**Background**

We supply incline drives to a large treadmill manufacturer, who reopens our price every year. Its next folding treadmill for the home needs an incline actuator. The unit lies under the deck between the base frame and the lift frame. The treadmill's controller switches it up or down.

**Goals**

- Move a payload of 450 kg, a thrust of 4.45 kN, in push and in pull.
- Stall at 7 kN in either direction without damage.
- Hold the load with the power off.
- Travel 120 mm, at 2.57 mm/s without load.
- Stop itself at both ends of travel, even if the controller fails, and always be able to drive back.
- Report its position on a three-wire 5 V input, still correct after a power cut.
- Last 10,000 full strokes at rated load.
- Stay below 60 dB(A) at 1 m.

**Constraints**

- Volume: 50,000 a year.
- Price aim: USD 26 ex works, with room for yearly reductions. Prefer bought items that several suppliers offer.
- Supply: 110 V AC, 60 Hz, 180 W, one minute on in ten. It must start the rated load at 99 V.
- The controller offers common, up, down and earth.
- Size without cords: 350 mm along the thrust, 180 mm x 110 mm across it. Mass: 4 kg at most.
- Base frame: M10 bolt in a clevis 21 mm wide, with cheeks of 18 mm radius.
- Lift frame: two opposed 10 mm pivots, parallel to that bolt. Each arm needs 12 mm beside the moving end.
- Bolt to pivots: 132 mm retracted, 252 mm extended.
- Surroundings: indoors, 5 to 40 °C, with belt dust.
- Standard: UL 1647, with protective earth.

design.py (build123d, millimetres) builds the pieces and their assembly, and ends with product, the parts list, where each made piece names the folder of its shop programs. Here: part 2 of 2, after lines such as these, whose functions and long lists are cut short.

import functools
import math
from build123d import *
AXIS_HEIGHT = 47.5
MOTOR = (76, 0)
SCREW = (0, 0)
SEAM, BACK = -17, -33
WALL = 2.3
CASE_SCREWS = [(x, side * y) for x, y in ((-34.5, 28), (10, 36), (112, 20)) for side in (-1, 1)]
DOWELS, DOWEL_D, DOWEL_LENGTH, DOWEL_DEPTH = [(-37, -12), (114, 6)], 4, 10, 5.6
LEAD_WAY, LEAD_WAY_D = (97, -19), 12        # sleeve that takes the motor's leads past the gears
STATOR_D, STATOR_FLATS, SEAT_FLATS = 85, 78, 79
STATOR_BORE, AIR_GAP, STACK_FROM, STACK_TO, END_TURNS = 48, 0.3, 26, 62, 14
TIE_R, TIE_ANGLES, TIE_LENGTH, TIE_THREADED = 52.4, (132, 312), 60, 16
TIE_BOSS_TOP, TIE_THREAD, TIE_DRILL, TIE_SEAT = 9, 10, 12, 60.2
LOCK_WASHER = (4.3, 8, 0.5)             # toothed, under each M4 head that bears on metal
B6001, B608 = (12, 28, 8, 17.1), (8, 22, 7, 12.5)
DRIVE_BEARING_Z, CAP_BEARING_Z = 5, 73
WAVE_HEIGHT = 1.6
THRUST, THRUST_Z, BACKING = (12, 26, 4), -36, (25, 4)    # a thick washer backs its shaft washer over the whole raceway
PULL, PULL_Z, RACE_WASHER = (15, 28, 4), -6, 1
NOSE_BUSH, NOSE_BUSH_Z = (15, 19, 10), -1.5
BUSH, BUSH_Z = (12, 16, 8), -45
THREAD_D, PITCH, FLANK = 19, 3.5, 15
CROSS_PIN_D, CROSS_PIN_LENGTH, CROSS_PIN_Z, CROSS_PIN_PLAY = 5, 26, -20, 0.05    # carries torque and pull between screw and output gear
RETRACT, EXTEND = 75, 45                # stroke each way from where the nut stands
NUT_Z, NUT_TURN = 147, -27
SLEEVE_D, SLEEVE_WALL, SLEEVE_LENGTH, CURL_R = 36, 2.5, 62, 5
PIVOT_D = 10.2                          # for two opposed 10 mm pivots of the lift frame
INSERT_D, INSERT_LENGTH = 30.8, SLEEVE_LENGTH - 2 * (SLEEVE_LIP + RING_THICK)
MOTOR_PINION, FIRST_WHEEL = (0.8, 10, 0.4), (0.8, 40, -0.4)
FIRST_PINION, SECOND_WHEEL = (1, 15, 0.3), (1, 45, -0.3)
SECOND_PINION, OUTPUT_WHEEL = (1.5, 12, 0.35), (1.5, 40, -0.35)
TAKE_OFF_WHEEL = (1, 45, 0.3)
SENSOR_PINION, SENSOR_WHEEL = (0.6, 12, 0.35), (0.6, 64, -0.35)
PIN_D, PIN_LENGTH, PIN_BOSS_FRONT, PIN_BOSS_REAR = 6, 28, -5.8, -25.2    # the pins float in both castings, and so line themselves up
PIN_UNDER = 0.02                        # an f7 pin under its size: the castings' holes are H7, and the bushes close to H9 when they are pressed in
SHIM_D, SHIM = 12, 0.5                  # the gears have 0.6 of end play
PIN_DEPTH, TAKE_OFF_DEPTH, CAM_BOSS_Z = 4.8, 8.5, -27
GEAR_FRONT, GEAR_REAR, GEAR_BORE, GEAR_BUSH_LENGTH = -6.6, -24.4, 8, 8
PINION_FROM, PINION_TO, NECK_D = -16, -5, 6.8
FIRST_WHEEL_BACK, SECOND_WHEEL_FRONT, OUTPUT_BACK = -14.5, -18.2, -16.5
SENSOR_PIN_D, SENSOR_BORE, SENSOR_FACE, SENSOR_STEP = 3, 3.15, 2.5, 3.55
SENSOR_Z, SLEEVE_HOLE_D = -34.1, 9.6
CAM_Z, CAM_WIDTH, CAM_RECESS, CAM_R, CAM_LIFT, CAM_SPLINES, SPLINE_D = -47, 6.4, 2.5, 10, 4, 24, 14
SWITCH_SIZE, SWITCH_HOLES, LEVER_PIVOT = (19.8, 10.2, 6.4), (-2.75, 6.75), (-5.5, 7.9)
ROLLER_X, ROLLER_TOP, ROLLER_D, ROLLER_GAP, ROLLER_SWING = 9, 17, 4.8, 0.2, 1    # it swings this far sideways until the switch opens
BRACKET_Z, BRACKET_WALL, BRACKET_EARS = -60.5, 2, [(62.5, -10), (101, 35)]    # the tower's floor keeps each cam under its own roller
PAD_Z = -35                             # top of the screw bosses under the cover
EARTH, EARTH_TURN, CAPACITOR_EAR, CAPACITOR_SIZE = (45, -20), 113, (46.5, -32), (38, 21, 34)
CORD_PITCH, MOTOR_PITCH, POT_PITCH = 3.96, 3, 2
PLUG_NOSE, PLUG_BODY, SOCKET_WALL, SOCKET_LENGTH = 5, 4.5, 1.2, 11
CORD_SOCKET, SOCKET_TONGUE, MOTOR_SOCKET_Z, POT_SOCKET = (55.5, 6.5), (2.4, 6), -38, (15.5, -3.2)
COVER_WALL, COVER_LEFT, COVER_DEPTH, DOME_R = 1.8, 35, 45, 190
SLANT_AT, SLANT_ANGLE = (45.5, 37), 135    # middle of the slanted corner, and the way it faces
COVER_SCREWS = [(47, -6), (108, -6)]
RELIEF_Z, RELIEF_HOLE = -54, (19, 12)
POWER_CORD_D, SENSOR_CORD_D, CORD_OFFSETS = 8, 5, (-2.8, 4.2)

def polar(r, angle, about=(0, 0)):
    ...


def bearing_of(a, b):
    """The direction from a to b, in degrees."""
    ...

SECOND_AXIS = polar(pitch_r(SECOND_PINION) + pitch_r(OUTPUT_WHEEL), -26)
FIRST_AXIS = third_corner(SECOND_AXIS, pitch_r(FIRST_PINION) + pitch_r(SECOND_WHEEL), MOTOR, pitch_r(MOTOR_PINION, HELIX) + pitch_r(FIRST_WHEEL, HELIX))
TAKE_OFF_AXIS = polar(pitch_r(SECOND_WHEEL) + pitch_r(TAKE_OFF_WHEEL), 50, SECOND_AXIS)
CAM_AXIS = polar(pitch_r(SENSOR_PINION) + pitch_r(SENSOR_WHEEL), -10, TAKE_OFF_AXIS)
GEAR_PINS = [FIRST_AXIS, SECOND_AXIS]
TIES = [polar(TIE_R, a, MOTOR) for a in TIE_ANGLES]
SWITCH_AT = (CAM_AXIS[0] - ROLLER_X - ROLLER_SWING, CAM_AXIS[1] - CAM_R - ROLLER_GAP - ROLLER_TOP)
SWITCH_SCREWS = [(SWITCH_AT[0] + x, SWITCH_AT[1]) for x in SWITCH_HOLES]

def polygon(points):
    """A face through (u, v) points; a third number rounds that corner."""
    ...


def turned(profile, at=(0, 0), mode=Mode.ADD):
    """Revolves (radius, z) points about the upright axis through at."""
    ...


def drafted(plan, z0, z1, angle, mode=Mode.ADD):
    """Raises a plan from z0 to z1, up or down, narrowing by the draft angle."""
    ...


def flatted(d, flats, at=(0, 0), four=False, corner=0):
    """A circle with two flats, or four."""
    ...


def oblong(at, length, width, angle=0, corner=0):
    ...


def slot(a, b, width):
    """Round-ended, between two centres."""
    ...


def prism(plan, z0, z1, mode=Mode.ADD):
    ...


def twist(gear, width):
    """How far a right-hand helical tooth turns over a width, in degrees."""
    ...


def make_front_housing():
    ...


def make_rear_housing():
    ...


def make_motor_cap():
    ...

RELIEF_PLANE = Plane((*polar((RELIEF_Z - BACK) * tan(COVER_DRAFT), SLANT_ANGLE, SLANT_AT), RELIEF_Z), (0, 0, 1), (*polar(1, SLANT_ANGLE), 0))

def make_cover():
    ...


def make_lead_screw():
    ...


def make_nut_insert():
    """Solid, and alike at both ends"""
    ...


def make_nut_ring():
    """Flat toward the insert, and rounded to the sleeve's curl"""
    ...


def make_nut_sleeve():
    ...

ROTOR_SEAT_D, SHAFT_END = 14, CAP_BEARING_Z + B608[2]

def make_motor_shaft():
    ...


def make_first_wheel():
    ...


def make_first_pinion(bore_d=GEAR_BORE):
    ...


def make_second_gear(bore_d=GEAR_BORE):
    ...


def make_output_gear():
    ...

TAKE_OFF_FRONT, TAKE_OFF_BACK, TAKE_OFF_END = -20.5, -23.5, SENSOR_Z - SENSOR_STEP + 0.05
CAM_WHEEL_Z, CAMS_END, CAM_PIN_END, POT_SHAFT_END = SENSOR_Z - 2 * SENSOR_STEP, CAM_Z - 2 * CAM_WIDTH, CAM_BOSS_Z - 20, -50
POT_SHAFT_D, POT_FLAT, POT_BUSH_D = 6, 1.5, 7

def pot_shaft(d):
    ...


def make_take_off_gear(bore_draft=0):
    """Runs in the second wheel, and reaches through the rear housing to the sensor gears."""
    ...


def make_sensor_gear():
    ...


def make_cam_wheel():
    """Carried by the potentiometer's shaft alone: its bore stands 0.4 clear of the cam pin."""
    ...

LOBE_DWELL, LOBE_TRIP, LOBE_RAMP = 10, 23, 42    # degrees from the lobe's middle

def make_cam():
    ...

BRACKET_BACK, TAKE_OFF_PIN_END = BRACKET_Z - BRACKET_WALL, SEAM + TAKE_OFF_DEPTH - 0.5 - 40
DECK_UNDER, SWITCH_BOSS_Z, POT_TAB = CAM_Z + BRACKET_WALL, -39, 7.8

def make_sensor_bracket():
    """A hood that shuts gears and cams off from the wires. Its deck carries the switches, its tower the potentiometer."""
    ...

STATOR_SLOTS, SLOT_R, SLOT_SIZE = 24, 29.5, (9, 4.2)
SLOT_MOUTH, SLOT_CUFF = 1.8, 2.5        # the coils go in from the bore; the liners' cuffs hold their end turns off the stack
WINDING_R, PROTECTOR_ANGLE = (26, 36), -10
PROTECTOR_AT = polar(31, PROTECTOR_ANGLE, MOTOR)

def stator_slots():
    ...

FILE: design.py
def make_stator_core():
    """Insulated laminations of 0.5 mm, like the rotor's, drawn as one stack"""
    with BuildPart() as core:
        with BuildSketch(Plane.XY.offset(STACK_FROM)):
            add(flatted(STATOR_D - 0.04, STATOR_FLATS, four=True))
            Circle(STATOR_BORE / 2, mode=Mode.SUBTRACT)
            add(stator_slots(), mode=Mode.SUBTRACT)
            with PolarLocations(STATOR_BORE / 2, STATOR_SLOTS):
                Rectangle(SLOT_SIZE[0], SLOT_MOUTH, mode=Mode.SUBTRACT)
            for start in (-28, 28):    # grooves of the cleats that hold the stack
                with PolarLocations(STATOR_D / 2, 4, start):
                    Rectangle(1.6, 3, mode=Mode.SUBTRACT)
        extrude(amount=STACK_TO - STACK_FROM)
    return core.part


def make_stator_winding():
    """Coils, liners and varnish fill the slots solid"""
    inner, outer = WINDING_R
    with BuildPart() as winding:
        prism(stator_slots(), STACK_FROM - SLOT_CUFF - 1, STACK_TO + SLOT_CUFF + 1)
        for face, way in ((STACK_FROM, -1), (STACK_TO, 1)):
            turned([(inner - 1.5, face + way * SLOT_CUFF), (outer, face + way * SLOT_CUFF, 2), (outer, face + way * END_TURNS, 5), (inner, face + way * END_TURNS, 4)])
    return winding.part


def make_protector():
    with BuildPart() as protector:
        Box(7, 16, 3.6, align=(Align.CENTER, Align.CENTER, Align.MAX))
        fillet(protector.edges().filter_by(Axis.Y), 1.2)
    return protector.part


def make_rotor():
    r, seat = STATOR_BORE / 2 - AIR_GAP, (ROTOR_SEAT_D - 0.035) / 2
    end = lambda z, way: [(16, z), (16.5, z + way * 5), (r - 1.2, z + way * 5), (r - 0.7, z), (r, z)]
    with BuildPart() as rotor:
        turned([(seat, STACK_FROM), *end(STACK_FROM, -1), *end(STACK_TO, 1)[::-1], (seat, STACK_TO)])
    return rotor.part


def make_ring(bore_d, d, width, edge=0):
    with BuildPart() as ring:
        turned([(bore_d / 2, 0), (d / 2, 0), (d / 2, width), (bore_d / 2, width)])
        if edge:
            chamfer(ring.edges().filter_by(GeomType.CIRCLE), edge)
    return ring.part


def make_inner_ring(bearing):
    return make_ring(bearing[0], bearing[3], bearing[2], 0.3)


def make_outer_ring(bearing):
    """With balls and shields."""
    _, d, width, inner = bearing
    r, shield, gap = d / 2, d / 2 - 1.8, inner / 2 + 0.15
    with BuildPart() as ring:
        turned([(gap, 0.3), (shield, 0.3), (shield, 0), (r, 0, 0.3), (r, width, 0.3), (shield, width), (shield, width - 0.3), (gap, width - 0.3)])
    return ring.part


def make_wave_washer():
    """Three waves that press on the outer ring; its overlapping ends are drawn closed"""
    thick, width, r = 0.3, 2.8, B608[1] / 2
    crest = lambda a: (WAVE_HEIGHT - thick) * (1 - math.cos(math.radians(3 * a))) / 2
    edges = [Edge.make_spline([Vector(*polar(radius, a), crest(a)) for a in range(0, 360, 10)], periodic=True) for radius in (r - width, r)]
    with BuildPart() as washer:
        add(Solid.extrude(Face.make_surface_from_curves(*edges), (0, 0, thick)))
    return washer.part


def make_needle_race(bearing):
    """Shaft washer, and the cage with its needles drawn as a plain ring"""
    bore_d, d, height = bearing
    with BuildPart() as race:
        turned([(bore_d / 2, 0), (d / 2, 0), (d / 2, RACE_WASHER), (d / 2 - 0.3, RACE_WASHER), (d / 2 - 0.3, height - RACE_WASHER), (bore_d / 2, height - RACE_WASHER)])
    return race.part


def nose_plan(pitch, grow=0):
    """Three ways in a row along x; one corner is cut off as a key."""
    x, y = 1.5 * pitch + grow, pitch / 2 + 0.6 + grow
    return polygon([(-x, -y), (x - 1, -y), (x, 1 - y), (x, y), (-x, y)])


def socket_room(pitch):
    """What a socket leaves free for its plug's nose and barb; the mouth lies at z = 0 and looks up."""
    with BuildPart() as room:
        prism(nose_plan(pitch, 0.04), 0, -PLUG_NOSE - 0.1)
        prism(oblong((0, pitch / 2 + 2.5), 2.4, 5), -1.95, -4.2)
    return room.part


def make_inner_plug(pitch):
    """Origin in its socket's mouth."""
    side = pitch / 2 + 0.6
    with BuildPart() as plug:
        prism(nose_plan(pitch), 0, -PLUG_NOSE)
        prism(oblong((0, 0), 3 * pitch + 2, 2 * side + 2, corner=0.6), 0, PLUG_BODY)
        with BuildSketch(Plane.YZ):
            Polygon((side, -4), (side + 0.4, -2), (side, -2), align=None)
        extrude(amount=1, both=True)
    return plug.part


CORD_SOCKET_HEIGHT = 3 * CORD_PITCH + 2 * SOCKET_WALL


def make_cord_socket():
    """Origin in its mouth. It stands on its edge, +x toward the deck, into which its tongue snaps."""
    foot, (thick, wide) = CORD_SOCKET_HEIGHT / 2, SOCKET_TONGUE
    half = [(foot, thick / 2), (foot + BRACKET_WALL + 0.05, thick / 2), (foot + BRACKET_WALL + 0.05, thick / 2 + 0.4), (foot + BRACKET_WALL + 2, thick / 2 - 0.3)]
    with BuildPart() as socket:
        prism(oblong((0, 0), CORD_SOCKET_HEIGHT, CORD_PITCH + 3 * SOCKET_WALL), 0, -SOCKET_LENGTH)
        prism(polygon([*[(x, -y) for x, y in half], *half[::-1]]), (wide - SOCKET_LENGTH) / 2, -(wide + SOCKET_LENGTH) / 2)
        add(socket_room(CORD_PITCH), mode=Mode.SUBTRACT)
    return socket.part


def make_lead_sleeve():
    """The stiff end of the motor's leads. It snaps into the floor of the motor cup, the rear housing slips over its nose, and it ends in a socket."""
    r, barb, floor = LEAD_WAY_D / 2, -WALL - 0.1, MOTOR_SOCKET_Z + PLUG_NOSE + 3
    with BuildPart() as sleeve:
        turned([
            (0, MOTOR_SOCKET_Z), (r - 0.6, MOTOR_SOCKET_Z), (r, MOTOR_SOCKET_Z + 1.5), (r, barb - 2.5), (r + 0.4, barb), (r, barb), (r, 0),
            (r + 1.5, 0), (r + 1.5, 1.5), (r - 1.4, 1.5, 0.5), (r - 1.4, floor), (0, floor)])
        add(Pos(0, 0, MOTOR_SOCKET_Z) * Rot(X=180) * socket_room(MOTOR_PITCH), mode=Mode.SUBTRACT)
    return sleeve.part


def make_pin(d, length):
    with BuildPart() as pin:
        Cylinder(d / 2, length, align=(Align.CENTER, Align.CENTER, Align.MIN))
        chamfer(pin.edges().filter_by(GeomType.CIRCLE), d / 10)
    return pin.part


def make_pan_screw(d, length, head_d, head_height):
    r = d / 2
    tip = [(r, 0.12 * d - length), (0.76 * r, -length)]
    with BuildPart() as screw:
        turned([(0, head_height), (0.33 * head_d, head_height, 0.3 * d), (head_d / 2, 0.5 * head_height, 0.2 * d), (head_d / 2, 0), (r, 0), *tip, (0, -length)])
        for a in (0, 90):
            drafted(oblong((0, 0), 0.56 * head_d, 0.26 * d, a), head_height, 0.4 * head_height, 8, Mode.SUBTRACT)
    return screw.part


def make_cap_screw(d, length, head_d, key):
    r = d / 2
    with BuildPart() as screw:
        turned([(0, d), (head_d / 2, d, 0.1 * d), (head_d / 2, 0), (r, 0), (r, 0.12 * d - length), (0.76 * r, -length), (0, -length)])
        with BuildSketch(Plane.XY.offset(d)):
            RegularPolygon(key / 2, 6, major_radius=False)
        extrude(amount=-d / 2, mode=Mode.SUBTRACT)
    return screw.part


def make_tapping_screw(d, length, head_d, head_height):
    with BuildPart() as screw:
        add(make_pan_screw(d, length, head_d, head_height))
        turned([(0.1 * d, -length), (d / 2, 0.8 * d - length), (d, 0.8 * d - length), (d, -length)], mode=Mode.SUBTRACT)
    return screw.part


def make_tie_screw():
    with BuildPart() as screw:
        add(make_pan_screw(4, TIE_LENGTH, 8, 3.1))
        turned([(2, 0), (1.8, -0.5), (1.8, TIE_THREADED - TIE_LENGTH + 0.5), (2, TIE_THREADED - TIE_LENGTH), (3, TIE_THREADED - TIE_LENGTH), (3, 0)], mode=Mode.SUBTRACT)
    return screw.part


SWITCH_TERMINALS = (-6.1, 2, 10.1)      # common, normally open, normally closed


def make_switch():
    """Origin on the line of its holes, under the plunger."""
    length, height, width = SWITCH_SIZE
    with BuildPart() as switch:
        with BuildSketch():
            with Locations((sum(SWITCH_HOLES) / 2, height / 2 - 2.9)):
                RectangleRounded(length, height, 0.6)
            with Locations(*[(x, 0) for x in SWITCH_HOLES]):
                Circle(2.35 / 2, mode=Mode.SUBTRACT)
        extrude(amount=-width)
        with Locations((*LEVER_PIVOT, -width / 2)):
            Box(3, 2.6, width)
            Box(3, 2.6, 3.7, mode=Mode.SUBTRACT)
            Cylinder(0.55, width, mode=Mode.SUBTRACT)
        with Locations((0, height - 2.9, -width / 2)):
            Box(3.6, 2 * 3.2, 3.7, mode=Mode.SUBTRACT)
        with Locations(*[(x, -2.9, -width / 2) for x in SWITCH_TERMINALS]):
            Box(0.5, 2 * 3.3, 2)
    return switch.part


def make_plunger():
    """With its hinged lever and roller, drawn as one"""
    middle, roller = Plane.XY.offset(-SWITCH_SIZE[2] / 2), (ROLLER_X, ROLLER_TOP - ROLLER_D / 2)
    with BuildPart() as plunger:
        with BuildSketch(middle):
            add(slot(LEVER_PIVOT, (roller[0], roller[1] - 1.5), 0.5))
            add(slot((0, 7.4), (0, 8.9), 2))
            with Locations(roller):
                Circle(ROLLER_D / 2)
        extrude(amount=1.6, both=True)
        with Locations((*LEVER_PIVOT, middle.origin.Z)):
            Cylinder(0.5, SWITCH_SIZE[2])
    return plunger.part


POT_D, POT_DEPTH = 17, 8
POT_MOUTH = Plane((0, *POT_SOCKET), (1, 0, 0), (0, 1, 0)).location


def make_potentiometer():
    """Origin on the face that lies on the bracket; its socket looks toward +y."""
    with BuildPart() as pot:
        with Locations(POT_MOUTH):
            Box(3 * POT_PITCH + 2 * SOCKET_WALL, POT_PITCH + 3 * SOCKET_WALL, 9, align=(Align.CENTER, Align.CENTER, Align.MAX))
        add(POT_MOUTH * socket_room(POT_PITCH), mode=Mode.SUBTRACT)
        turned([(0, -POT_DEPTH), (POT_D / 2, -POT_DEPTH, 1), (POT_D / 2, 0), (POT_BUSH_D / 2, 0), (POT_BUSH_D / 2, 4), (POT_SHAFT_D / 2 + 0.03, 4), (POT_SHAFT_D / 2 + 0.03, -3), (0, -3)])
        with Locations((POT_TAB, 0, 0)):
            Box(1, 2.6, 3.6)
    return pot.part


def make_pot_shaft():
    with BuildPart() as shaft:
        turned([(0, -2.95), (POT_SHAFT_D / 2, -2.95), (POT_SHAFT_D / 2, 4.1), (0, 4.1)])
        prism(pot_shaft(POT_SHAFT_D), 4.1, POT_SHAFT_END - BRACKET_BACK)
    return shaft.part


def make_nut(d, flats, height):
    with BuildPart() as nut:
        with BuildSketch():
            RegularPolygon(flats / 2, 6, major_radius=False)
            Circle(d / 2, mode=Mode.SUBTRACT)
        extrude(amount=height)
    return nut.part


CAPACITOR_FROM, CAPACITOR_TABS, TAB, RECEPTACLE_LENGTH = 6, (-18, -25), (6.3, 0.8), 14


def make_capacitor():
    """Origin under the hole in its ear, on the rear housing's back."""
    length, width, height = CAPACITOR_SIZE
    with BuildPart() as capacitor:
        with Locations((CAPACITOR_FROM, 0, 0)):
            Box(length, width, height, align=(Align.MIN, Align.CENTER, Align.MAX))
        fillet(capacitor.edges().filter_by(Axis.X), 1.5)
        with BuildSketch(Plane.XY.offset(PAD_Z - BACK)):
            with Locations((3, 0)):
                SlotCenterToCenter(6, 9)
            Circle(2.2, mode=Mode.SUBTRACT)
        extrude(amount=-2)
        with Locations(*[(CAPACITOR_FROM + length + 3, 0, z) for z in CAPACITOR_TABS]):
            Box(7, *TAB)
    return capacitor.part


def make_receptacle():
    """Origin at the root of its tab."""
    with BuildPart() as receptacle:
        Box(RECEPTACLE_LENGTH, TAB[0] + 2.4, TAB[1] + 3, align=(Align.MIN, Align.CENTER, Align.CENTER))
        fillet(receptacle.edges().filter_by(Axis.X), 1)
        Box(2 * 7, TAB[0], TAB[1] - 0.04, mode=Mode.SUBTRACT)
    return receptacle.part


TERMINAL_THICK = 0.8


def make_ring_terminal():
    with BuildPart() as terminal:
        with BuildSketch():
            Circle(4)
            Rectangle(8, 3.4, align=(Align.MIN, Align.CENTER))
            Circle(2.15, mode=Mode.SUBTRACT)
        extrude(amount=TERMINAL_THICK)
        with Locations((9.5, 0, 1.7)):
            Cylinder(1.7, 6, rotation=(0, 90, 0))
    return terminal.part


RELIEF_HEAD, RELIEF_REACH = 8, COVER_WALL + 1.8


def make_strain_relief():
    """Origin in the cover's outer face; it snaps in behind the wall. The jaws that grip both cords are drawn as plain bores"""
    length, width = RELIEF_HOLE
    with BuildPart() as relief:
        with BuildSketch():
            RectangleRounded(length + 4, width + 12, 7)
        extrude(amount=RELIEF_HEAD, taper=8)
        fillet(relief.edges().group_by(Axis.Z)[-1], 2.5)
        with BuildSketch():
            SlotOverall(length - 0.1, width - 0.1)
        extrude(amount=-RELIEF_REACH)
        for side in (1, -1):
            with BuildSketch(Plane.YZ):
                Polygon(*[(side * y, z) for y, z in ((width / 2 - 0.5, -COVER_WALL - 0.1), (width / 2 + 0.5, -COVER_WALL - 0.1), (width / 2 - 0.5, -RELIEF_REACH))], align=None)
            extrude(amount=2.5, both=True)
        for x, d in zip(CORD_OFFSETS, (POWER_CORD_D, SENSOR_CORD_D)):
            with Locations((x, 0)):
                Cylinder(d / 2, 4 * RELIEF_HEAD, mode=Mode.SUBTRACT)
    return relief.part


def make_cable_tie():
    """Drawn tight on both cords. Origin on the power cord; the sensor cord lies toward +x."""
    apart, strap = CORD_OFFSETS[1] - CORD_OFFSETS[0], 1
    span = apart + (POWER_CORD_D + SENSOR_CORD_D) / 2
    with BuildPart() as tie:
        with BuildSketch():
            with Locations(((span - POWER_CORD_D) / 2, 0)):
                SlotOverall(span + 2 * strap, POWER_CORD_D + 2 * strap)
                SlotOverall(span, POWER_CORD_D, mode=Mode.SUBTRACT)
        extrude(amount=1.25, both=True)
        with Locations((apart + 5.2, 0, 0)):
            Box(4.4, 4.5, 4.6)
    return tie.part


def make_plug(ways, pitch, length, height):
    """A keyed plug with a latch. It lies on z = 0, and its wires enter at x = 0."""
    width = ways * pitch + 2
    with BuildPart() as plug:
        Box(length, width, height, align=(Align.MIN, Align.CENTER, Align.MIN))
        chamfer(plug.edges().filter_by(Axis.X).group_by(Axis.Z)[0], 0.2 * height)
        with BuildSketch(Plane.XZ):
            Polygon((2, height + 1), (0.55 * length, height + 1), (0.55 * length, height), (0.85 * length, height), (0.7 * length, height + 2), (2, height + 2.4), align=None)
        extrude(amount=pitch / 2, both=True)
        with Locations((length, 0, height / 2)), GridLocations(0, pitch, 1, ways):
            Box(length, 0.6 * pitch, 0.6 * pitch, mode=Mode.SUBTRACT)
    return plug.part


# ---------------------------------------------------------------- the pose

def meshed(turn, driver, at, follower, to, want=None):
    """The turn at which a gear at `to` meshes with one at `at`, as near to `want` as whole teeth allow."""
    line, step = bearing_of(at, to), 360 / follower[1]
    angle = line + 180 + step / 2 + (line - turn) * driver[1] / follower[1]
    return angle + step * round(((want or 0) - angle) / step)


SCREW_TURN = (NUT_TURN - 360 * (NUT_Z / PITCH - 0.5)) % 360
SECOND_TURN = meshed(SCREW_TURN, OUTPUT_WHEEL, SCREW, SECOND_PINION, SECOND_AXIS)
FIRST_TURN = meshed(SECOND_TURN, SECOND_WHEEL, SECOND_AXIS, FIRST_PINION, FIRST_AXIS)
ROTOR_TURN = meshed(FIRST_TURN, FIRST_WHEEL, FIRST_AXIS, MOTOR_PINION, MOTOR) - twist(MOTOR_PINION, FIRST_WHEEL_BACK - PINION_FROM)
TAKE_OFF_TURN = meshed(SECOND_TURN, SECOND_WHEEL, SECOND_AXIS, TAKE_OFF_WHEEL, TAKE_OFF_AXIS)
SENSOR_TURN_1 = meshed(TAKE_OFF_TURN, SENSOR_PINION, TAKE_OFF_AXIS, SENSOR_WHEEL, CAM_AXIS)
SENSOR_TURN_2 = meshed(SENSOR_TURN_1, SENSOR_PINION, CAM_AXIS, SENSOR_WHEEL, TAKE_OFF_AXIS, 25)    # timed to centre the cams on the stroke

# The cam wheel turns once in 45.5 turns of the screw, 271 degrees over the stroke, and each cam opens its switch about 3 mm beyond one end of it:
# the serrations are rounded up, so that even the earliest switches leave the whole stroke.
# Moving a cam by one serration sets its limit by 6.6; half a turn of the nut shifts the stroke by 1.75. The potentiometer has no stops to run into.
SENSOR_RATIO = SENSOR_PINION[1] / SENSOR_WHEEL[1]
CAM_PER_MM = 360 / PITCH * OUTPUT_WHEEL[1] / SECOND_PINION[1] * SECOND_WHEEL[1] / TAKE_OFF_WHEEL[1] * SENSOR_RATIO**3
CAM_OFFSET = 360 / CAM_SPLINES * math.ceil((CAM_PER_MM * (RETRACT + EXTEND) + 2 * LOBE_TRIP) * CAM_SPLINES / 360)
CAM_TURN = meshed(SENSOR_TURN_2, SENSOR_PINION, TAKE_OFF_AXIS, SENSOR_WHEEL, CAM_AXIS, -90 - CAM_PER_MM * (EXTEND - RETRACT) / 2 - CAM_OFFSET / 2)

FRAME = Location((0, 0, AXIS_HEIGHT), (90, 0, 0))
ALONG = (0, -1, 0)                      # toward the screw's tip


def at(centre=(0, 0), z=0, turn=0):
    return FRAME * Location((*centre, z), (0, 0, turn))


def from_back(centre, z, turn=0):
    return at(centre, z, turn) * Rot(X=180)


def point(x, y, z):
    """A point of the gearbox's frame in the product's."""
    return [x, -z, y + AXIS_HEIGHT]


def inside(*steps):
    """A wire's way under the cover, as places and headings in the gearbox's frame."""
    return [["housing", point(*place), [x, -z, y]] for place, (x, y, z) in steps]


def outside(*steps):
    return [["housing", list(place), list(heading)] for place, heading in steps]


def through_relief(offset):
    """A cord's two points in the strain relief."""
    plane = Plane(FRAME * RELIEF_PLANE.location)
    return [(tuple(plane.from_local_coords((offset, 0, z))), tuple(plane.z_dir)) for z in (-RELIEF_REACH - 2, RELIEF_HEAD - 3)]


TIE_AT, TIE_HEADING = (29, 58, 99), (-0.86, 0.16, 0.48)
POWER_PLUG, SENSOR_PLUG, EARTH_RING = (22, 92, 0), (-21, 139, 0), (24, 112, 0)
POWER_CORD_END = ((-43, 91, 68), (0.3, -0.8, 0.5))

# The sockets' mouths and the capacitor's tabs, in the gearbox's frame
CORD_MOUTH = Plane((CORD_SOCKET[0], CORD_SOCKET[1] + SOCKET_LENGTH / 2, CAM_Z - CORD_SOCKET_HEIGHT / 2), (0, 0, 1), (0, 1, 0)).location
MOTOR_MOUTH = Location((*LEAD_WAY, MOTOR_SOCKET_Z), (180, 0, 0))
SENSOR_MOUTH = Pos(*CAM_AXIS, BRACKET_BACK) * POT_MOUTH
TAB_ROOTS = [(CAPACITOR_EAR[0] + CAPACITOR_FROM + CAPACITOR_SIZE[0], CAPACITOR_EAR[1], BACK + z) for z in CAPACITOR_TABS]


if __name__ == "__main__":
    shim, gear_bush = make_ring(PIN_D + 0.1, SHIM_D, SHIM), make_ring(PIN_D + 0.04, GEAR_BORE + 0.03, GEAR_BUSH_LENGTH, 0.3)
    gear_pin, dowel = make_pin(PIN_D - PIN_UNDER, PIN_LENGTH), make_pin(DOWEL_D, DOWEL_LENGTH)
    tie_screw, case_screw, m4_screw = make_tie_screw(), make_cap_screw(4, 25, 7, 3), make_pan_screw(4, 8, 8, 3.1)
    m3_screw, switch_screw = make_pan_screw(3, 8, 5.6, 2.4), make_tapping_screw(2.2, 19, 4.2, 1.8)
    switch, plunger, ring_terminal, receptacle = make_switch(), make_plunger(), make_ring_terminal(), make_receptacle()
    locked = [*(at(p, TIE_SEAT) for p in TIES), *(from_back(p, BACK) for p in CASE_SCREWS), from_back(EARTH, PAD_Z - TERMINAL_THICK)]
    assembly = Compound(children=[
        at() * make_front_housing(),  # Front housing-1
        at() * make_rear_housing(),  # Rear housing-1
        at(MOTOR) * make_motor_cap(),  # Motor cap-1
        at() * make_cover(),  # Cover-1
        at(MOTOR) * make_stator_core(),  # Stator core-1
        at(MOTOR) * make_stator_winding(),  # Stator winding-1
        at(PROTECTOR_AT, STACK_FROM - END_TURNS, PROTECTOR_ANGLE) * make_protector(),  # Thermal protector-1
        at(MOTOR) * make_rotor(),  # Rotor-1
        at(MOTOR, 0, ROTOR_TURN) * make_motor_shaft(),  # Motor shaft-1
        at(MOTOR, DRIVE_BEARING_Z) * make_inner_ring(B6001),  # Drive bearing inner-1
        at(MOTOR, DRIVE_BEARING_Z) * make_outer_ring(B6001),  # Drive bearing outer-1
        at(MOTOR, CAP_BEARING_Z) * make_inner_ring(B608),  # Cap bearing inner-1
        at(MOTOR, CAP_BEARING_Z) * make_outer_ring(B608),  # Cap bearing outer-1
        at(MOTOR, SHAFT_END) * make_wave_washer(),  # Wave washer-1
        *[at(p, TIE_SEAT + LOCK_WASHER[2], 20) * tie_screw for p in TIES],  # Tie screw
        at(SCREW, 0, SCREW_TURN) * make_lead_screw(),  # Lead screw-1
        at(SCREW, NUT_Z, NUT_TURN) * make_nut_insert(),  # Nut insert-1
        at(SCREW, NUT_Z, NUT_TURN) * make_nut_sleeve(),  # Nut sleeve-1
        at(SCREW, NUT_Z + INSERT_LENGTH / 2) * make_nut_ring(),  # Nut ring-1
        from_back(SCREW, NUT_Z - INSERT_LENGTH / 2) * make_nut_ring(),  # Nut ring-2
        at(SCREW, NOSE_BUSH_Z) * make_ring(NOSE_BUSH[0], NOSE_BUSH[1] + 0.04, NOSE_BUSH[2], 0.3),  # Nose bush-1
        at(SCREW, PULL_Z + PULL[2] - RACE_WASHER) * make_ring(PULL[0] + 0.1, PULL[1], RACE_WASHER),  # Pull bearing seat-1
        at(SCREW, PULL_Z) * make_needle_race(PULL),  # Pull bearing race-1
        at(SCREW, 0, SCREW_TURN) * make_output_gear(),  # Output gear-1
        at(SCREW, CROSS_PIN_Z, SCREW_TURN) * Location((-CROSS_PIN_LENGTH / 2, 0, 0), (0, 90, 0)) * make_pin(CROSS_PIN_D, CROSS_PIN_LENGTH),  # Cross pin-1
        at(SCREW, THRUST_Z + THRUST[2]) * make_ring(THRUST[0] + 0.1, *BACKING),  # Backing washer-1
        from_back(SCREW, THRUST_Z + THRUST[2]) * make_needle_race(THRUST),  # Thrust bearing race-1
        at(SCREW, THRUST_Z) * make_ring(THRUST[0] + 0.1, THRUST[1], RACE_WASHER),  # Thrust bearing seat-1
        at(SCREW, BUSH_Z) * make_ring(BUSH[0], BUSH[1] + 0.04, BUSH[2], 0.3),  # Tail bush-1
        *[at(p, PIN_BOSS_REAR - PIN_DEPTH + 0.5) * gear_pin for p in GEAR_PINS],  # Gear pin
        *[at(p, z) * shim for z in (PIN_BOSS_FRONT - SHIM, PIN_BOSS_REAR) for p in GEAR_PINS],  # Shim
        at(FIRST_AXIS, 0, FIRST_TURN) * make_first_wheel(),  # First wheel-1
        at(FIRST_AXIS, 0, FIRST_TURN) * make_first_pinion(),  # First pinion-1
        at(SECOND_AXIS, 0, SECOND_TURN) * make_second_gear(),  # Second gear-1
        *[at(p, z) * gear_bush for p in GEAR_PINS for z in (GEAR_FRONT - GEAR_BUSH_LENGTH, GEAR_REAR)],  # Gear bush
        *[at(p, SEAM - DOWEL_LENGTH / 2) * dowel for p in DOWELS],  # Dowel
        *[from_back(p, BACK - LOCK_WASHER[2]) * case_screw for p in CASE_SCREWS],  # Case screw
        at(LEAD_WAY) * make_lead_sleeve(),  # Lead sleeve-1
        at(TAKE_OFF_AXIS, TAKE_OFF_PIN_END) * make_pin(SENSOR_PIN_D, 40),  # Take-off pin-1
        at(CAM_AXIS, CAM_PIN_END) * make_pin(SENSOR_PIN_D, 20),  # Cam pin-1
        at(TAKE_OFF_AXIS, 0, TAKE_OFF_TURN) * make_take_off_gear(),  # Take-off gear-1
        at(CAM_AXIS, SENSOR_Z, SENSOR_TURN_1) * make_sensor_gear(),  # Sensor gear-1
        at(TAKE_OFF_AXIS, SENSOR_Z - SENSOR_STEP, SENSOR_TURN_2) * make_sensor_gear(),  # Sensor gear-2
        at(CAM_AXIS, 0, CAM_TURN) * make_cam_wheel(),  # Cam wheel-1
        at(CAM_AXIS, CAM_Z, CAM_TURN) * make_cam(),  # Cam-1
        from_back(CAM_AXIS, CAMS_END, CAM_TURN + CAM_OFFSET) * make_cam(),  # Cam-2
        at() * make_sensor_bracket(),  # Sensor bracket-1
        *[at(SWITCH_AT, CAM_Z - k * CAM_WIDTH) * switch for k in (0, 1)],  # Limit switch
        *[at(SWITCH_AT, CAM_Z - k * CAM_WIDTH) * plunger for k in (0, 1)],  # Switch plunger
        *[from_back(p, CAMS_END) * switch_screw for p in SWITCH_SCREWS],  # Switch screw
        at(CAM_AXIS, BRACKET_BACK) * make_potentiometer(),  # Potentiometer-1
        at(CAM_AXIS, BRACKET_BACK, CAM_TURN) * make_pot_shaft(),  # Potentiometer shaft-1
        at(CAM_AXIS, BRACKET_Z) * make_nut(POT_BUSH_D, 10, 1.8),  # Potentiometer nut-1
        *[from_back(p, PAD_Z - BRACKET_WALL) * m3_screw for p in BRACKET_EARS],  # Bracket screw
        at(CAPACITOR_EAR, BACK) * make_capacitor(),  # Capacitor-1
        from_back(CAPACITOR_EAR, PAD_Z - 2) * m4_screw,  # Capacitor screw-1
        *[FRAME * Pos(*root) * receptacle for root in TAB_ROOTS],  # Tab receptacle
        FRAME * CORD_MOUTH * make_cord_socket(),  # Cord socket-1
        FRAME * CORD_MOUTH * make_inner_plug(CORD_PITCH),  # Cord plug-1
        FRAME * MOTOR_MOUTH * make_inner_plug(MOTOR_PITCH),  # Motor plug-1
        FRAME * SENSOR_MOUTH * make_inner_plug(POT_PITCH),  # Potentiometer plug-1
        from_back(EARTH, PAD_Z, EARTH_TURN) * ring_terminal,  # Earth terminal-1
        *[place * make_ring(*LOCK_WASHER) for place in locked],  # Toothed washer
        from_back(EARTH, PAD_Z - TERMINAL_THICK - LOCK_WASHER[2]) * m4_screw,  # Earth screw-1
        *[from_back(p, PAD_Z - COVER_WALL) * m3_screw for p in COVER_SCREWS],  # Cover screw
        FRAME * RELIEF_PLANE.location * make_strain_relief(),  # Strain relief-1
        Plane(TIE_AT, (TIE_HEADING[1], -TIE_HEADING[0], 0), TIE_HEADING).location * Rot(Z=180) * make_cable_tie(),  # Cable tie-1
        Location(POWER_PLUG) * make_plug(3, 5, 22, 8),  # Power plug-1
        Location(SENSOR_PLUG, (0, 0, 150)) * make_plug(3, 2.5, 17, 6),  # Sensor plug-1
        Location(EARTH_RING, (0, 0, 180)) * ring_terminal,  # Earth terminal-2
    ])

    made = lambda folder, material, finish, **more: {"folder": folder, "material": material, "finish": finish, **more}
    bought = lambda name, material, finish, **more: {"bought": name, "material": material, "finish": finish, **more}
    CAST, MOTOR_SET = "#9a9b96 aluminium", "frameless 4-pole PSC induction motor 78 x 48 x 36, 110 V 60 Hz 1.7 A 55 W, 0.36 N m to start, 1765 rpm idle, class B, with 125 C thermal protector"
    SWITCH, POT = "subminiature roller-lever microswitch 10 A 250 V AC", "rotary potentiometer 10 k, 330 degrees, no end stops, 17 mm, with 3-way 2 mm socket"
    pieces = {
        "Front housing": made("front_housing", "aluminium A380", CAST),
        "Rear housing": made("rear_housing", "aluminium A380", CAST),
        "Motor cap": made("motor_cap", "aluminium A380", CAST),
        "Cover": made("cover", "PC-ABS V0", "#727571 plastic"),
        "Lead screw": made("lead_screw", "steel C45", "#474541 steel"),
        "Nut insert": made("nut_insert", "acetal (POM)", "#55554e plastic"),
        "Nut sleeve": made("nut_sleeve", "structural steel S355", "zinc steel", set=True),
        "Nut ring": made("nut_ring", "cold-heading steel C10C", "blackened steel"),
        "Motor shaft": made("motor_shaft", "alloy steel 42CrMo4", "steel"),
        "First wheel": made("first_wheel", "acetal (POM)", "white plastic"),
        "First pinion": made("first_pinion", "sintered steel", "steel"),

        "Second gear": made("second_gear", "sintered steel", "steel"),
        "Output gear": made("output_gear", "sintered steel", "steel"),
        "Take-off gear": made("take_off_gear", "acetal (POM)", "white plastic"),
        "Sensor gear": made("sensor_gear", "acetal (POM)", "white plastic"),
        "Cam wheel": made("cam_wheel", "acetal (POM)", "white plastic"),
        "Cam": made("cam", "acetal (POM)", "black plastic"),
        "Sensor bracket": made("sensor_bracket", "PA6-GF30 V0", "black plastic"),
        "Stator core": bought(MOTOR_SET, "electrical steel M400-50A", "#4b4f50 paint", grams=747),
        "Stator winding": bought(MOTOR_SET, "copper", "copper", grams=300),
        "Thermal protector": bought(MOTOR_SET, "plastic", "white plastic", grams=3),
        "Rotor": bought(MOTOR_SET, "electrical steel M400-50A", "steel", grams=405),
        **{f"{name} bearing {ring}": {"bought": f"BEARING {size}"} for name, size in (("Drive", 6001), ("Cap", 608)) for ring in ("inner", "outer")},
        **{f"Thrust bearing {part}": bought("needle thrust bearing AXK1226 with two AS1226 washers, 12 x 26 x 4", "steel", "steel", grams=grams) for part, grams in (("race", 6.4), ("seat", 3))},
        "Backing washer": bought("hardened and ground washer 12x25x4", "hardened steel", "steel"),
        **{f"Pull bearing {part}": bought("needle thrust bearing AXK1528 with two AS1528 washers, 15 x 28 x 4", "steel", "steel", grams=grams) for part, grams in (("race", 7), ("seat", 3))},
        "Nose bush": bought("oil-filled sintered bronze bush ISO2795 15 x 19 x 10", "bronze", "bronze", grams=7),
        "Tail bush": bought("oil-filled sintered bronze bush ISO2795 12 x 16 x 8", "bronze", "bronze", grams=5),
        "Wave washer": bought("overlap wave spring for a 22 mm bore, 0.3 thick, 2.8 high when free, 89 N at 1.6", "spring steel", "blackened steel", flexible=True),
        "Cross pin": bought("hardened dowel pin ISO8734 5x26", "hardened steel", "steel"),
        "Gear pin": bought("hardened and ground pin 6 f7 x 28", "hardened steel", "steel"),
        "Shim": bought("hardened shim washer DIN988 6x12x0.5", "hardened steel", "steel"),
        "Gear bush": bought("wrapped bronze bush ISO3547 6 x 8 x 8, greased", "bronze", "bronze"),
        "Dowel": {"bought": "ISO2338 4x10"},
        "Take-off pin": {"bought": "ISO2338 3x40"},
        "Cam pin": {"bought": "ISO2338 3x20"},
        "Tie screw": bought("motor tie screw M4 x 60, cross-recessed pan head", "steel", "zinc steel", threads=[{"male": True, "d": 4, "pitch": 0.7, "from": [0, 0, TIE_THREADED - TIE_LENGTH], "to": [0, 0, -TIE_LENGTH]}]),
        "Case screw": {"bought": "ISO4762 M4x25"},    # class 8.8: a stall in pull puts 2.7 kN on each middle one
        "Earth screw": {"bought": "ISO7045 M4x8"},
        # Screws that clamp plastic have a locking patch, which their names leave out
        "Capacitor screw": {"bought": "ISO7045 M4x8"},
        "Bracket screw": {"bought": "ISO7045 M3x8"},
        "Cover screw": {"bought": "ISO7045 M3x8"},
        "Switch screw": {"bought": "TAPPING 2.2x19"},
        "Toothed washer": bought("toothed lock washer DIN6797 4.3", "steel", "zinc steel"),
        "Earth terminal": bought("crimp ring terminal M4", "brass", "tin"),
        "Limit switch": bought(SWITCH, "plastic", "black plastic", grams=1.6),
        "Switch plunger": bought(SWITCH, "plastic", "white plastic", grams=0.3),
        "Potentiometer": bought(POT, "steel", "zinc steel", grams=7, threads=[{"male": True, "d": POT_BUSH_D, "pitch": 0.75, "from": [0, 0, 0], "to": [0, 0, 4]}]),
        "Potentiometer shaft": bought(POT, "brass", "brass", grams=3),
        "Potentiometer nut": bought("panel nut M7 x 0.75", "brass", "nickel", threads=[{"male": False, "d": POT_BUSH_D, "pitch": 0.75, "from": [0, 0, 0], "to": [0, 0, 1.8]}]),
        "Capacitor": bought("motor run capacitor CBB61 14 uF 250 V AC", "plastic", "black plastic", grams=36),
        "Strain relief": bought("snap-in strain relief bushing for two cords", "PA6", "black plastic"),
        "Lead sleeve": bought("snap-in feed-through socket, 3-way, 3 mm pitch, 250 V 5 A", "PA6", "black plastic"),
        "Motor plug": bought("3-way keyed latching plug, 3 mm pitch, 250 V 5 A", "PA6", "black plastic"),
        "Cord socket": bought("3-way keyed snap-in socket, 3.96 mm pitch, 250 V 7 A", "PA6", "white plastic"),
        "Cord plug": bought("3-way keyed latching plug, 3.96 mm pitch, 250 V 7 A", "PA6", "white plastic"),
        "Potentiometer plug": bought("3-way keyed latching signal plug, 2 mm pitch", "PA6", "white plastic"),
        "Tab receptacle": bought("insulated push-on receptacle for a 6.3 x 0.8 tab", "PA6", "red plastic"),
        "Cable tie": bought("cable tie 2.5 mm", "PA6", "#e4e4cf plastic", flexible=True),
        "Power plug": bought("3-way locking power plug, 5 mm pitch, 250 V 7 A", "PA6", "#ece6cf plastic"),
        "Sensor plug": bought("3-way latching signal plug, 2.5 mm pitch", "PA6", "black plastic"),
    }

    X, Y, Z, DOWN = (1, 0, 0), (0, 1, 0), (0, 0, 1), (0, -1, 0)
    wire = lambda colour, way, d=1.8: {"d": d, "finish": f"{colour} plastic", "through": way}
    power_end = (*polar(-RELIEF_REACH - 2, SLANT_ANGLE, tuple(RELIEF_PLANE.origin)), RELIEF_Z + CORD_OFFSETS[0])
    split = lambda side, back: ((power_end[0] + side, power_end[1] + side, power_end[2] - back), (1, -1, 0))
    sheath_end, sheath_way = Vector(73, 31.5, -51.5), (0.8, 0.55, -0.25)
    contact = lambda mouth, pitch, k, z, y=0: tuple((mouth * Pos(k * pitch, y, z)).position)
    motor_plug = lambda k, y=0: contact(MOTOR_MOUTH, MOTOR_PITCH, k, PLUG_BODY, y)
    switch_z = [CAM_Z - (k + 0.5) * CAM_WIDTH for k in (0, 1)]
    common_x, closed_x, terminal_y = SWITCH_AT[0] + SWITCH_TERMINALS[0], SWITCH_AT[0] + SWITCH_TERMINALS[2], SWITCH_AT[1] - 5
    motor_lead = lambda k: [(contact(MOTOR_MOUTH, MOTOR_PITCH, k, -PLUG_NOSE - 3), Z), ((LEAD_WAY[0] + 2.2 * k, LEAD_WAY[1], 1.5), Z)]
    loose = lambda k: [
        (tuple(Vector(POWER_CORD_END[0]) + Vector(0.4, 0, 1.8) * k), POWER_CORD_END[1]), ((-34, 77 + 2 * k, 68 + 2 * k), (0.92, -0.3, -0.2)), ((-16, 80 + 2 * k, 50 + 2 * k), (0.55, 0.15, -0.8))]

    # Supply: 110 V 60 Hz, 1.7 A, one minute in ten, from the treadmill's board, which has the 2.5 A slow fuse;
    # its two interlocked relays feed red (up) or black (down), and its safety key cuts both.
    # Red and black: power plug, power cord, cord plug, a normally closed limit switch each, motor plug, and from there one side of the capacitor and one winding.
    # White, common: power plug, power cord, cord plug, motor plug, thermal protector, both windings. Green and yellow: earth ring, power cord, earth screw in the rear housing;
    # the toothed washers under case and tie screws carry the earth on to front housing and cap.
    # Sensor: 5 V, 0.5 mA from the treadmill's board, by sensor plug, sensor cord and potentiometer plug to both ends of the track; the wiper returns the position.
    # Cord socket, switches, motor plug and tab receptacles are wired on the bench. The cords' slack is drawn out of the cover before the strain relief goes in.
    cables = [
        {"d": POWER_CORD_D, "finish": "black rubber", "through": outside(
            *through_relief(CORD_OFFSETS[0]), (TIE_AT, TIE_HEADING), ((5, 71, 103), (-0.7, 0.6, -0.25)), ((-9, 101, 74), (-0.05, 0.65, -0.8)), ((-12, 106, 41), (-0.15, -0.35, -0.95)),
            ((-22, 78, 20), (-0.3, -0.95, -0.05)), ((-31, 53, 31), (-0.15, -0.65, 0.75)), ((-34, 46, 62), (0.05, 0.25, 0.95)), ((-24, 77, 89), (0.4, 0.95, 0.1)),
            ((-8, 106, 84), (0.75, 0.6, -0.25)), ((12, 128, 70), (0.25, 0.8, -0.6)), ((6, 148, 51), (-0.6, 0.5, -0.55)), ((-11, 154, 42), (-0.95, 0, -0.3)),
            ((-32, 146, 39), (-0.75, -0.65, 0.05)), ((-44, 120, 49), (0.05, -0.85, 0.55)), POWER_CORD_END)},
        # the sensor cord keeps its 300 V sheath until it is behind the bracket's wall, away from the mains cores
        {"d": SENSOR_CORD_D, "finish": "black rubber", "through": inside((sheath_end, [-v for v in sheath_way]), ((60, 28, RELIEF_Z + CORD_OFFSETS[1]), (-1, 0.1, 0))) + outside(
            *through_relief(CORD_OFFSETS[1]), ((27.7, 51.1, 99), TIE_HEADING), ((-6, 67, 99), (-0.6, 0.7, -0.35)), ((-10, 94, 71), (0.4, 0.55, -0.75)), ((-12, 94, 35), (-0.4, -0.6, -0.7)),
            ((-26, 60, 33), (-0.35, -0.7, 0.65)), ((-39, 62, 73), (0, 0.5, 0.9)), ((-34, 95, 86), (0.05, 0.95, -0.35)), ((-34, 114, 63), (0.4, 0.25, -0.9)),
            ((-3, 122, 21), (-0.05, 0.4, -0.9)), ((SENSOR_PLUG[0], SENSOR_PLUG[1], 3), (*polar(1, 150), 0)))},
        # cores of the power cord, to its plug and earth ring
        *[wire(colour, outside(*loose(k), ((0, POWER_PLUG[1] + 5 * k, 9), (0.75, 0.1, -0.6)), ((POWER_PLUG[0], POWER_PLUG[1] + 5 * k, 4), X)))
          for k, colour in ((-1, "white"), (0, "black"), (1, "red"))],
        wire("#9fb61e", outside(*loose(1.8), ((1, 102, 14), (0.25, 0.6, -0.75)), ((EARTH_RING[0] - 12.5, EARTH_RING[1], 1.7), X))),
        # cores of the power cord, to the cord plug and the earth screw
        *[wire(colour, inside(split(side, back), (contact(CORD_MOUTH, CORD_PITCH, k, PLUG_BODY), DOWN))) for colour, k, side, back in (("red", 1, 1, -1.5), ("black", 0, 1.5, 0.6), ("white", -1, 0.2, 2))],
        wire("#9fb61e", inside(
            split(-1.3, -0.3), ((49.5, 23.5, -56), (-0.45, -0.89, 0.1)), ((40.5, 9, -48.5), (-0.2, -0.8, 0.55)),
            ((*polar(12.5, EARTH_TURN, EARTH), PAD_Z - 1.7), (*polar(-1, EARTH_TURN), 0)))),
        # up and down: cord socket to limit switch, to motor plug, to capacitor
        *[wire(colour, inside((contact(CORD_MOUTH, CORD_PITCH, k, -SOCKET_LENGTH), DOWN), ((common_x, terminal_y, z), X))) for colour, k, z in zip(("red", "black"), (1, 0), switch_z)],
        *[wire(colour, inside(((closed_x, terminal_y, z), X), (motor_plug(k, -0.9), Z))) for colour, k, z in zip(("red", "black"), (-1, 0), switch_z)],
        *[wire(colour, inside(((x + RECEPTACLE_LENGTH, y, z), X), ((x + RECEPTACLE_LENGTH + 5.5, y + 5.5, z), Y), ((x + RECEPTACLE_LENGTH - 1, y + 11, z), (-1, 0, 0)), (motor_plug(k, 0.9), Z)))
          for colour, k, (x, y, z) in zip(("black", "red"), (0, -1), TAB_ROOTS)],
        # common: cord socket to motor plug
        wire("white", inside(
            (contact(CORD_MOUTH, CORD_PITCH, -1, -SOCKET_LENGTH), DOWN), ((common_x, terminal_y, -61), X), ((closed_x + 2, terminal_y + 1, -61), (1, 0.1, 0)), (motor_plug(1, -0.9), Z))),
        # the motor's leads, from the lead sleeve's socket to both windings and the protector
        *[wire(colour, inside(*motor_lead(k), ((LEAD_WAY[0] + 2.2 * k + 2, LEAD_WAY[1] - 2, STACK_FROM - END_TURNS), Z))) for colour, k in (("red", -1), ("black", 0))],
        wire("white", inside(*motor_lead(1), ((*polar(8, PROTECTOR_ANGLE - 90, PROTECTOR_AT), STACK_FROM - END_TURNS - 1.8), (0.4, 0.75, 0.5)))),
        # cores of the sensor cord, to the potentiometer plug
        *[wire(colour, inside(
            (sheath_end + Vector(0.4, -0.2, 1.2) * k, sheath_way), ((CAM_AXIS[0] - 1.5 + 2 * k, 40.5, BRACKET_Z + 1 + k), (0.4, 0, -0.9)), (contact(SENSOR_MOUTH, POT_PITCH, k, PLUG_BODY), DOWN)), 1.2)
          for colour, k in (("brown", -1), ("orange", 0), ("blue", 1))],
    ]

    FRONT, REAR = list(ALONG), [0, 1, 0]
    copies = lambda name, count: [f"{name}-{k + 1}" for k in range(count)]
    put = lambda names, way, travel, **more: {"put": [names] if isinstance(names, str) else names, "from": way, "travel": travel, **more}
    shaft = lambda name, centre, z: {"name": name, "type": "hinge", "on": "housing", "moves": name, "at": point(*centre, z), "axis": FRONT}
    geared = lambda follows, wheel, drive, pinion, between: {"follows": follows, "drive": drive, "ratio": -pinion[1] / wheel[1], "between": between}
    pin_way = polar(1, SCREW_TURN)
    RATIO = FIRST_WHEEL[1] / MOTOR_PINION[1] * SECOND_WHEEL[1] / FIRST_PINION[1] * OUTPUT_WHEEL[1] / SECOND_PINION[1]
    # Gears, thrust bearings and thread are greased with lithium-soap PAO grease, NLGI 2, without solid lubricants: 12 g in the gearbox, 2 g in the nut.
    # The thread's friction is then 0.08 to 0.12 running and 0.15 at most from rest, and stays over the 0.063 at which it holds the load; the gears pass 80 %.
    # The rated thrust asks 0.23 N m of the rotor running and 0.27 from rest; the motor starts with 0.36, and with 0.29 on 99 V.
    MOTOR_RPM, RATED_THRUST, PEAK_THRUST = 1765, 4450, 7000    # idle speed, about 1500 at the rated thrust; the peak is the stall, in push or pull

    product = {
        "name": "Treadmill incline actuator, 110 V AC",
        "yearly": 50000,
        "pieces": pieces,
        "bodies": {
            "housing": ["Front housing-1"],
            "nut": ["Nut sleeve-1", "Nut insert-1", "Nut ring-1", "Nut ring-2"],
            "screw": ["Lead screw-1", "Output gear-1", "Cross pin-1", "Pull bearing race-1", "Backing washer-1", "Thrust bearing race-1"],
            "second gear": ["Second gear-1", "Gear bush-3", "Gear bush-4"],
            "first gear": ["First pinion-1", "First wheel-1", "Gear bush-1", "Gear bush-2"],
            "rotor": ["Motor shaft-1", "Rotor-1", "Drive bearing inner-1", "Cap bearing inner-1"],
            "take-off": ["Take-off gear-1"],
            "sensor gear 1": ["Sensor gear-1"],
            "sensor gear 2": ["Sensor gear-2"],
            "cams": ["Cam wheel-1", "Cam-1", "Cam-2", "Potentiometer shaft-1"],
            "upper limit": ["Switch plunger-1"],
            "lower limit": ["Switch plunger-2"],
        },
        "joins": [
            ["Nut sleeve-1", "Nut insert-1", "crimp"],
            ["Rotor-1", "Motor shaft-1", "press"],
            ["Drive bearing inner-1", "Motor shaft-1", "press"],
            ["Cap bearing inner-1", "Motor shaft-1", "press"],
            ["Wave washer-1", "Motor cap-1", "press"],    # it clings in the bore by its own spring
            ["Cross pin-1", "Lead screw-1", "press"],
            ["First wheel-1", "First pinion-1", "overmould"],
            *[[bush, gear, "press"] for bush, gear in zip(copies("Gear bush", 4), 2 * ["First pinion-1"] + 2 * ["Second gear-1"])],
            ["Nose bush-1", "Front housing-1", "press"],
            ["Tail bush-1", "Rear housing-1", "press"],
            ["Lead sleeve-1", "Front housing-1", "snap"],
            ["Cam pin-1", "Rear housing-1", "press"],
            *[[pin, "Front housing-1", "press"] for pin in (*copies("Dowel", 2), "Take-off pin-1")],
            *[[cam, "Cam wheel-1", "press"] for cam in copies("Cam", 2)],    # on serrations
            ["Cam wheel-1", "Potentiometer shaft-1", "press"],    # on its flat
            ["Cord socket-1", "Sensor bracket-1", "snap"],
            ["Cord plug-1", "Cord socket-1", "snap"],
            ["Motor plug-1", "Lead sleeve-1", "snap"],
            ["Potentiometer plug-1", "Potentiometer-1", "snap"],
            *[[push_on, "Capacitor-1", "press"] for push_on in copies("Tab receptacle", 2)],
            ["Strain relief-1", "Cover-1", "snap"],
        ],
        "joints": [
            # By itself the nut can turn: the treadmill's two pivots, which aren't drawn, make this a slide
            {"name": "lift", "type": "slide", "on": "housing", "moves": "nut", "at": point(*SCREW, NUT_Z), "axis": FRONT, "range": [-RETRACT, EXTEND]},
            shaft("screw", SCREW, PULL_Z),
            shaft("second gear", SECOND_AXIS, SEAM),
            shaft("first gear", FIRST_AXIS, SEAM),
            shaft("rotor", MOTOR, STACK_FROM),
            shaft("take-off", TAKE_OFF_AXIS, TAKE_OFF_BACK),
            shaft("sensor gear 1", CAM_AXIS, SENSOR_Z - SENSOR_STEP),
            shaft("sensor gear 2", TAKE_OFF_AXIS, CAM_WHEEL_Z),
            shaft("cams", CAM_AXIS, CAM_Z),
            *[{"name": name, "type": "hinge", "on": "housing", "moves": name, "at": point(SWITCH_AT[0] + LEVER_PIVOT[0], SWITCH_AT[1] + LEVER_PIVOT[1], z), "axis": REAR, "range": [0, 18]}
              for name, z in zip(("upper limit", "lower limit"), switch_z)],
        ],
        "couples": [
            {"follows": "screw", "drive": "lift", "ratio": -360 / PITCH, "between": ["Lead screw-1", "Nut insert-1"]},
            geared("second gear", SECOND_PINION, "screw", OUTPUT_WHEEL, ["Second gear-1", "Output gear-1"]),
            geared("first gear", FIRST_PINION, "second gear", SECOND_WHEEL, ["First pinion-1", "Second gear-1"]),
            geared("rotor", MOTOR_PINION, "first gear", FIRST_WHEEL, ["Motor shaft-1", "First wheel-1"]),
            geared("take-off", TAKE_OFF_WHEEL, "second gear", SECOND_WHEEL, ["Take-off gear-1", "Second gear-1"]),
            geared("sensor gear 1", SENSOR_WHEEL, "take-off", SENSOR_PINION, ["Sensor gear-1", "Take-off gear-1"]),
            geared("sensor gear 2", SENSOR_WHEEL, "sensor gear 1", SENSOR_PINION, ["Sensor gear-2", "Sensor gear-1"]),
            geared("cams", SENSOR_WHEEL, "sensor gear 2", SENSOR_PINION, ["Cam wheel-1", "Sensor gear-2"]),
        ],
        "followers": [{"joint": name, "between": [f"Switch plunger-{k}", f"Cam-{k}"], "toward": -1} for k, name in ((1, "upper limit"), (2, "lower limit"))],
        # No brake: the thread, with a lead angle of 3.7 degrees, holds the load. It is built for the same force in push and in pull.
        "drives": [{"joint": "lift", "by": ["Stator core-1", "Rotor-1"], "rated": RATED_THRUST, "peak": PEAK_THRUST, "speed": round(MOTOR_RPM / RATIO * PITCH / 60, 2), "brake": False}],
        "tools": [{"on": "Nut sleeve-1", "at": point(*SCREW, NUT_Z), "payload_kg": 450}],    # in the treadmill this acts along the screw, not downward
        "carries": [{"on": ["Nut sleeve-1", "Nut insert-1"], "newtons": RATED_THRUST, "way": REAR}],
        "cables": cables,
        "order": [
            {"put": ["Front housing-1"]},
            put("Nose bush-1", REAR, 30),
            put("Lead sleeve-1", FRONT, 80),
            put(["Stator core-1", "Stator winding-1", "Thermal protector-1"], FRONT, 45),
            {"group": "armature", "steps": [
                {"put": ["Motor shaft-1"]},
                put("Rotor-1", FRONT, 60),
                put(["Drive bearing inner-1", "Drive bearing outer-1"], REAR, 35),
                put(["Cap bearing inner-1", "Cap bearing outer-1"], FRONT, 12),
            ]},
            put("@armature", FRONT, 100),
            {"group": "cap", "steps": [{"put": ["Motor cap-1"]}, put("Wave washer-1", REAR, 30)]},
            put("@cap", FRONT, 35),
            put(copies("Toothed washer", 2), FRONT, 30),
            put(copies("Tie screw", 2), FRONT, 70),
            put("Lead screw-1", FRONT, 65),
            put(["Pull bearing seat-1", "Pull bearing race-1"], REAR, 50),
            put("Output gear-1", REAR, 45),
            put("Cross pin-1", [pin_way[0], 0, pin_way[1]], 30),
            put([*copies("Gear pin", 2), *copies("Dowel", 2), "Take-off pin-1"], REAR, 25),
            put(["Shim-1", "Shim-2"], REAR, 30),
            # The wheel isn't pushed on but moulded in place
            {"group": "first gear", "steps": [{"put": ["First pinion-1"]}, put("First wheel-1", FRONT, 15), put("Gear bush-1", FRONT, 12), put("Gear bush-2", REAR, 12)]},
            put("@first gear", REAR, 30, lead=-360 / twist(FIRST_WHEEL, 1), at=point(*FIRST_AXIS, 0)),
            {"group": "second gear", "steps": [{"put": ["Second gear-1"]}, put("Gear bush-3", FRONT, 12), put("Gear bush-4", REAR, 12)]},
            put("@second gear", REAR, 30),
            put("Take-off gear-1", REAR, 40),
            put(["Shim-3", "Shim-4"], REAR, 10),
            put("Backing washer-1", REAR, 25),
            put(["Thrust bearing race-1", "Thrust bearing seat-1"], REAR, 25),
            {"group": "back", "steps": [{"put": ["Rear housing-1"]}, put("Tail bush-1", FRONT, 30), put("Cam pin-1", REAR, 12)]},
            put("@back", REAR, 45),
            put(copies("Toothed washer", 8)[2:], REAR, 10),
            put(copies("Case screw", 6), REAR, 30),
            put("Sensor gear-1", REAR, 20),
            put("Sensor gear-2", REAR, 20),
            {"group": "cam stack", "steps": [{"put": ["Cam wheel-1"]}, put("Cam-1", REAR, 16), put("Cam-2", REAR, 10)]},
            {"group": "sensor", "steps": [
                {"put": ["Sensor bracket-1"]},
                put(["Potentiometer-1", "Potentiometer shaft-1"], REAR, 20),
                put("Potentiometer nut-1", FRONT, 30),
                put("@cam stack", FRONT, 30),
                put(["Limit switch-1", "Switch plunger-1"], [0, 0, -1], 25),
                put(["Limit switch-2", "Switch plunger-2"], [0, 0, -1], 25),
                put(copies("Switch screw", 2), REAR, 25),
                put("Cord socket-1", REAR, 25),
            ]},
            put("@sensor", REAR, 35),
            put(copies("Bracket screw", 2), REAR, 40),
            put("Earth terminal-1", REAR, 20),
            put("Toothed washer-9", REAR, 20),
            put("Earth screw-1", REAR, 20),
            put("Capacitor-1", REAR, 35),
            put("Capacitor screw-1", REAR, 35),
            put("Motor plug-1", REAR, 30),
            put(copies("Tab receptacle", 2), [1, 0, 0], 10),
            put(["Cord plug-1", "Potentiometer plug-1"], [0, 0, 1], 7),
            put("Cover-1", REAR, 45),
            put(copies("Cover screw", 2), REAR, 50),
            put("Strain relief-1", [-1, 0, 1], 15),
            {"put": ["Cable tie-1"], "in_place": "tied"},
            put(["Power plug-1", "Sensor plug-1", "Earth terminal-2"], [0, 0, 1], 15),
            # The sleeve goes on as a straight tube; its lips are then curled over the rings, and its dimples pressed into their seats
            {"group": "nut", "steps": [{"put": ["Nut insert-1"]}, put("Nut sleeve-1", FRONT, 70), put("Nut ring-1", FRONT, 12), put("Nut ring-2", REAR, 12)]},
            put("@nut", FRONT, 120, lead=PITCH, at=point(*SCREW, 0)),
        ],
        "show": [{"move": {"lift": EXTEND}, "seconds": 1.5}, {"move": {"lift": -RETRACT}, "seconds": 3}, {"move": {"lift": 0}, "seconds": 2}],
        "stands": False,
        "mounted": ["Rear housing-1"],
        "part_of": "treadmill",
        "spec": {
            "grams": 2900,
            "volts": 110,
            "watts": 180,
            "loads": [
                {"on": "Nut sleeve-1", "newtons": RATED_THRUST / 2, "way": way, "at": point(*polar(side * (SLEEVE_D - SLEEVE_WALL) / 2, NUT_TURN), NUT_Z + edge * PIVOT_D / 2)}
                for way, edge in ((REAR, -1), (FRONT, 1)) for side in (1, -1)],
            # The motor drives the rotor; its force is stated at the nut
            "work": [{"drive": "lift", "by": "motor", "out": "lift", "travel": RETRACT + EXTEND, "newtons": RATED_THRUST, "rated": PEAK_THRUST}],
        },
    }
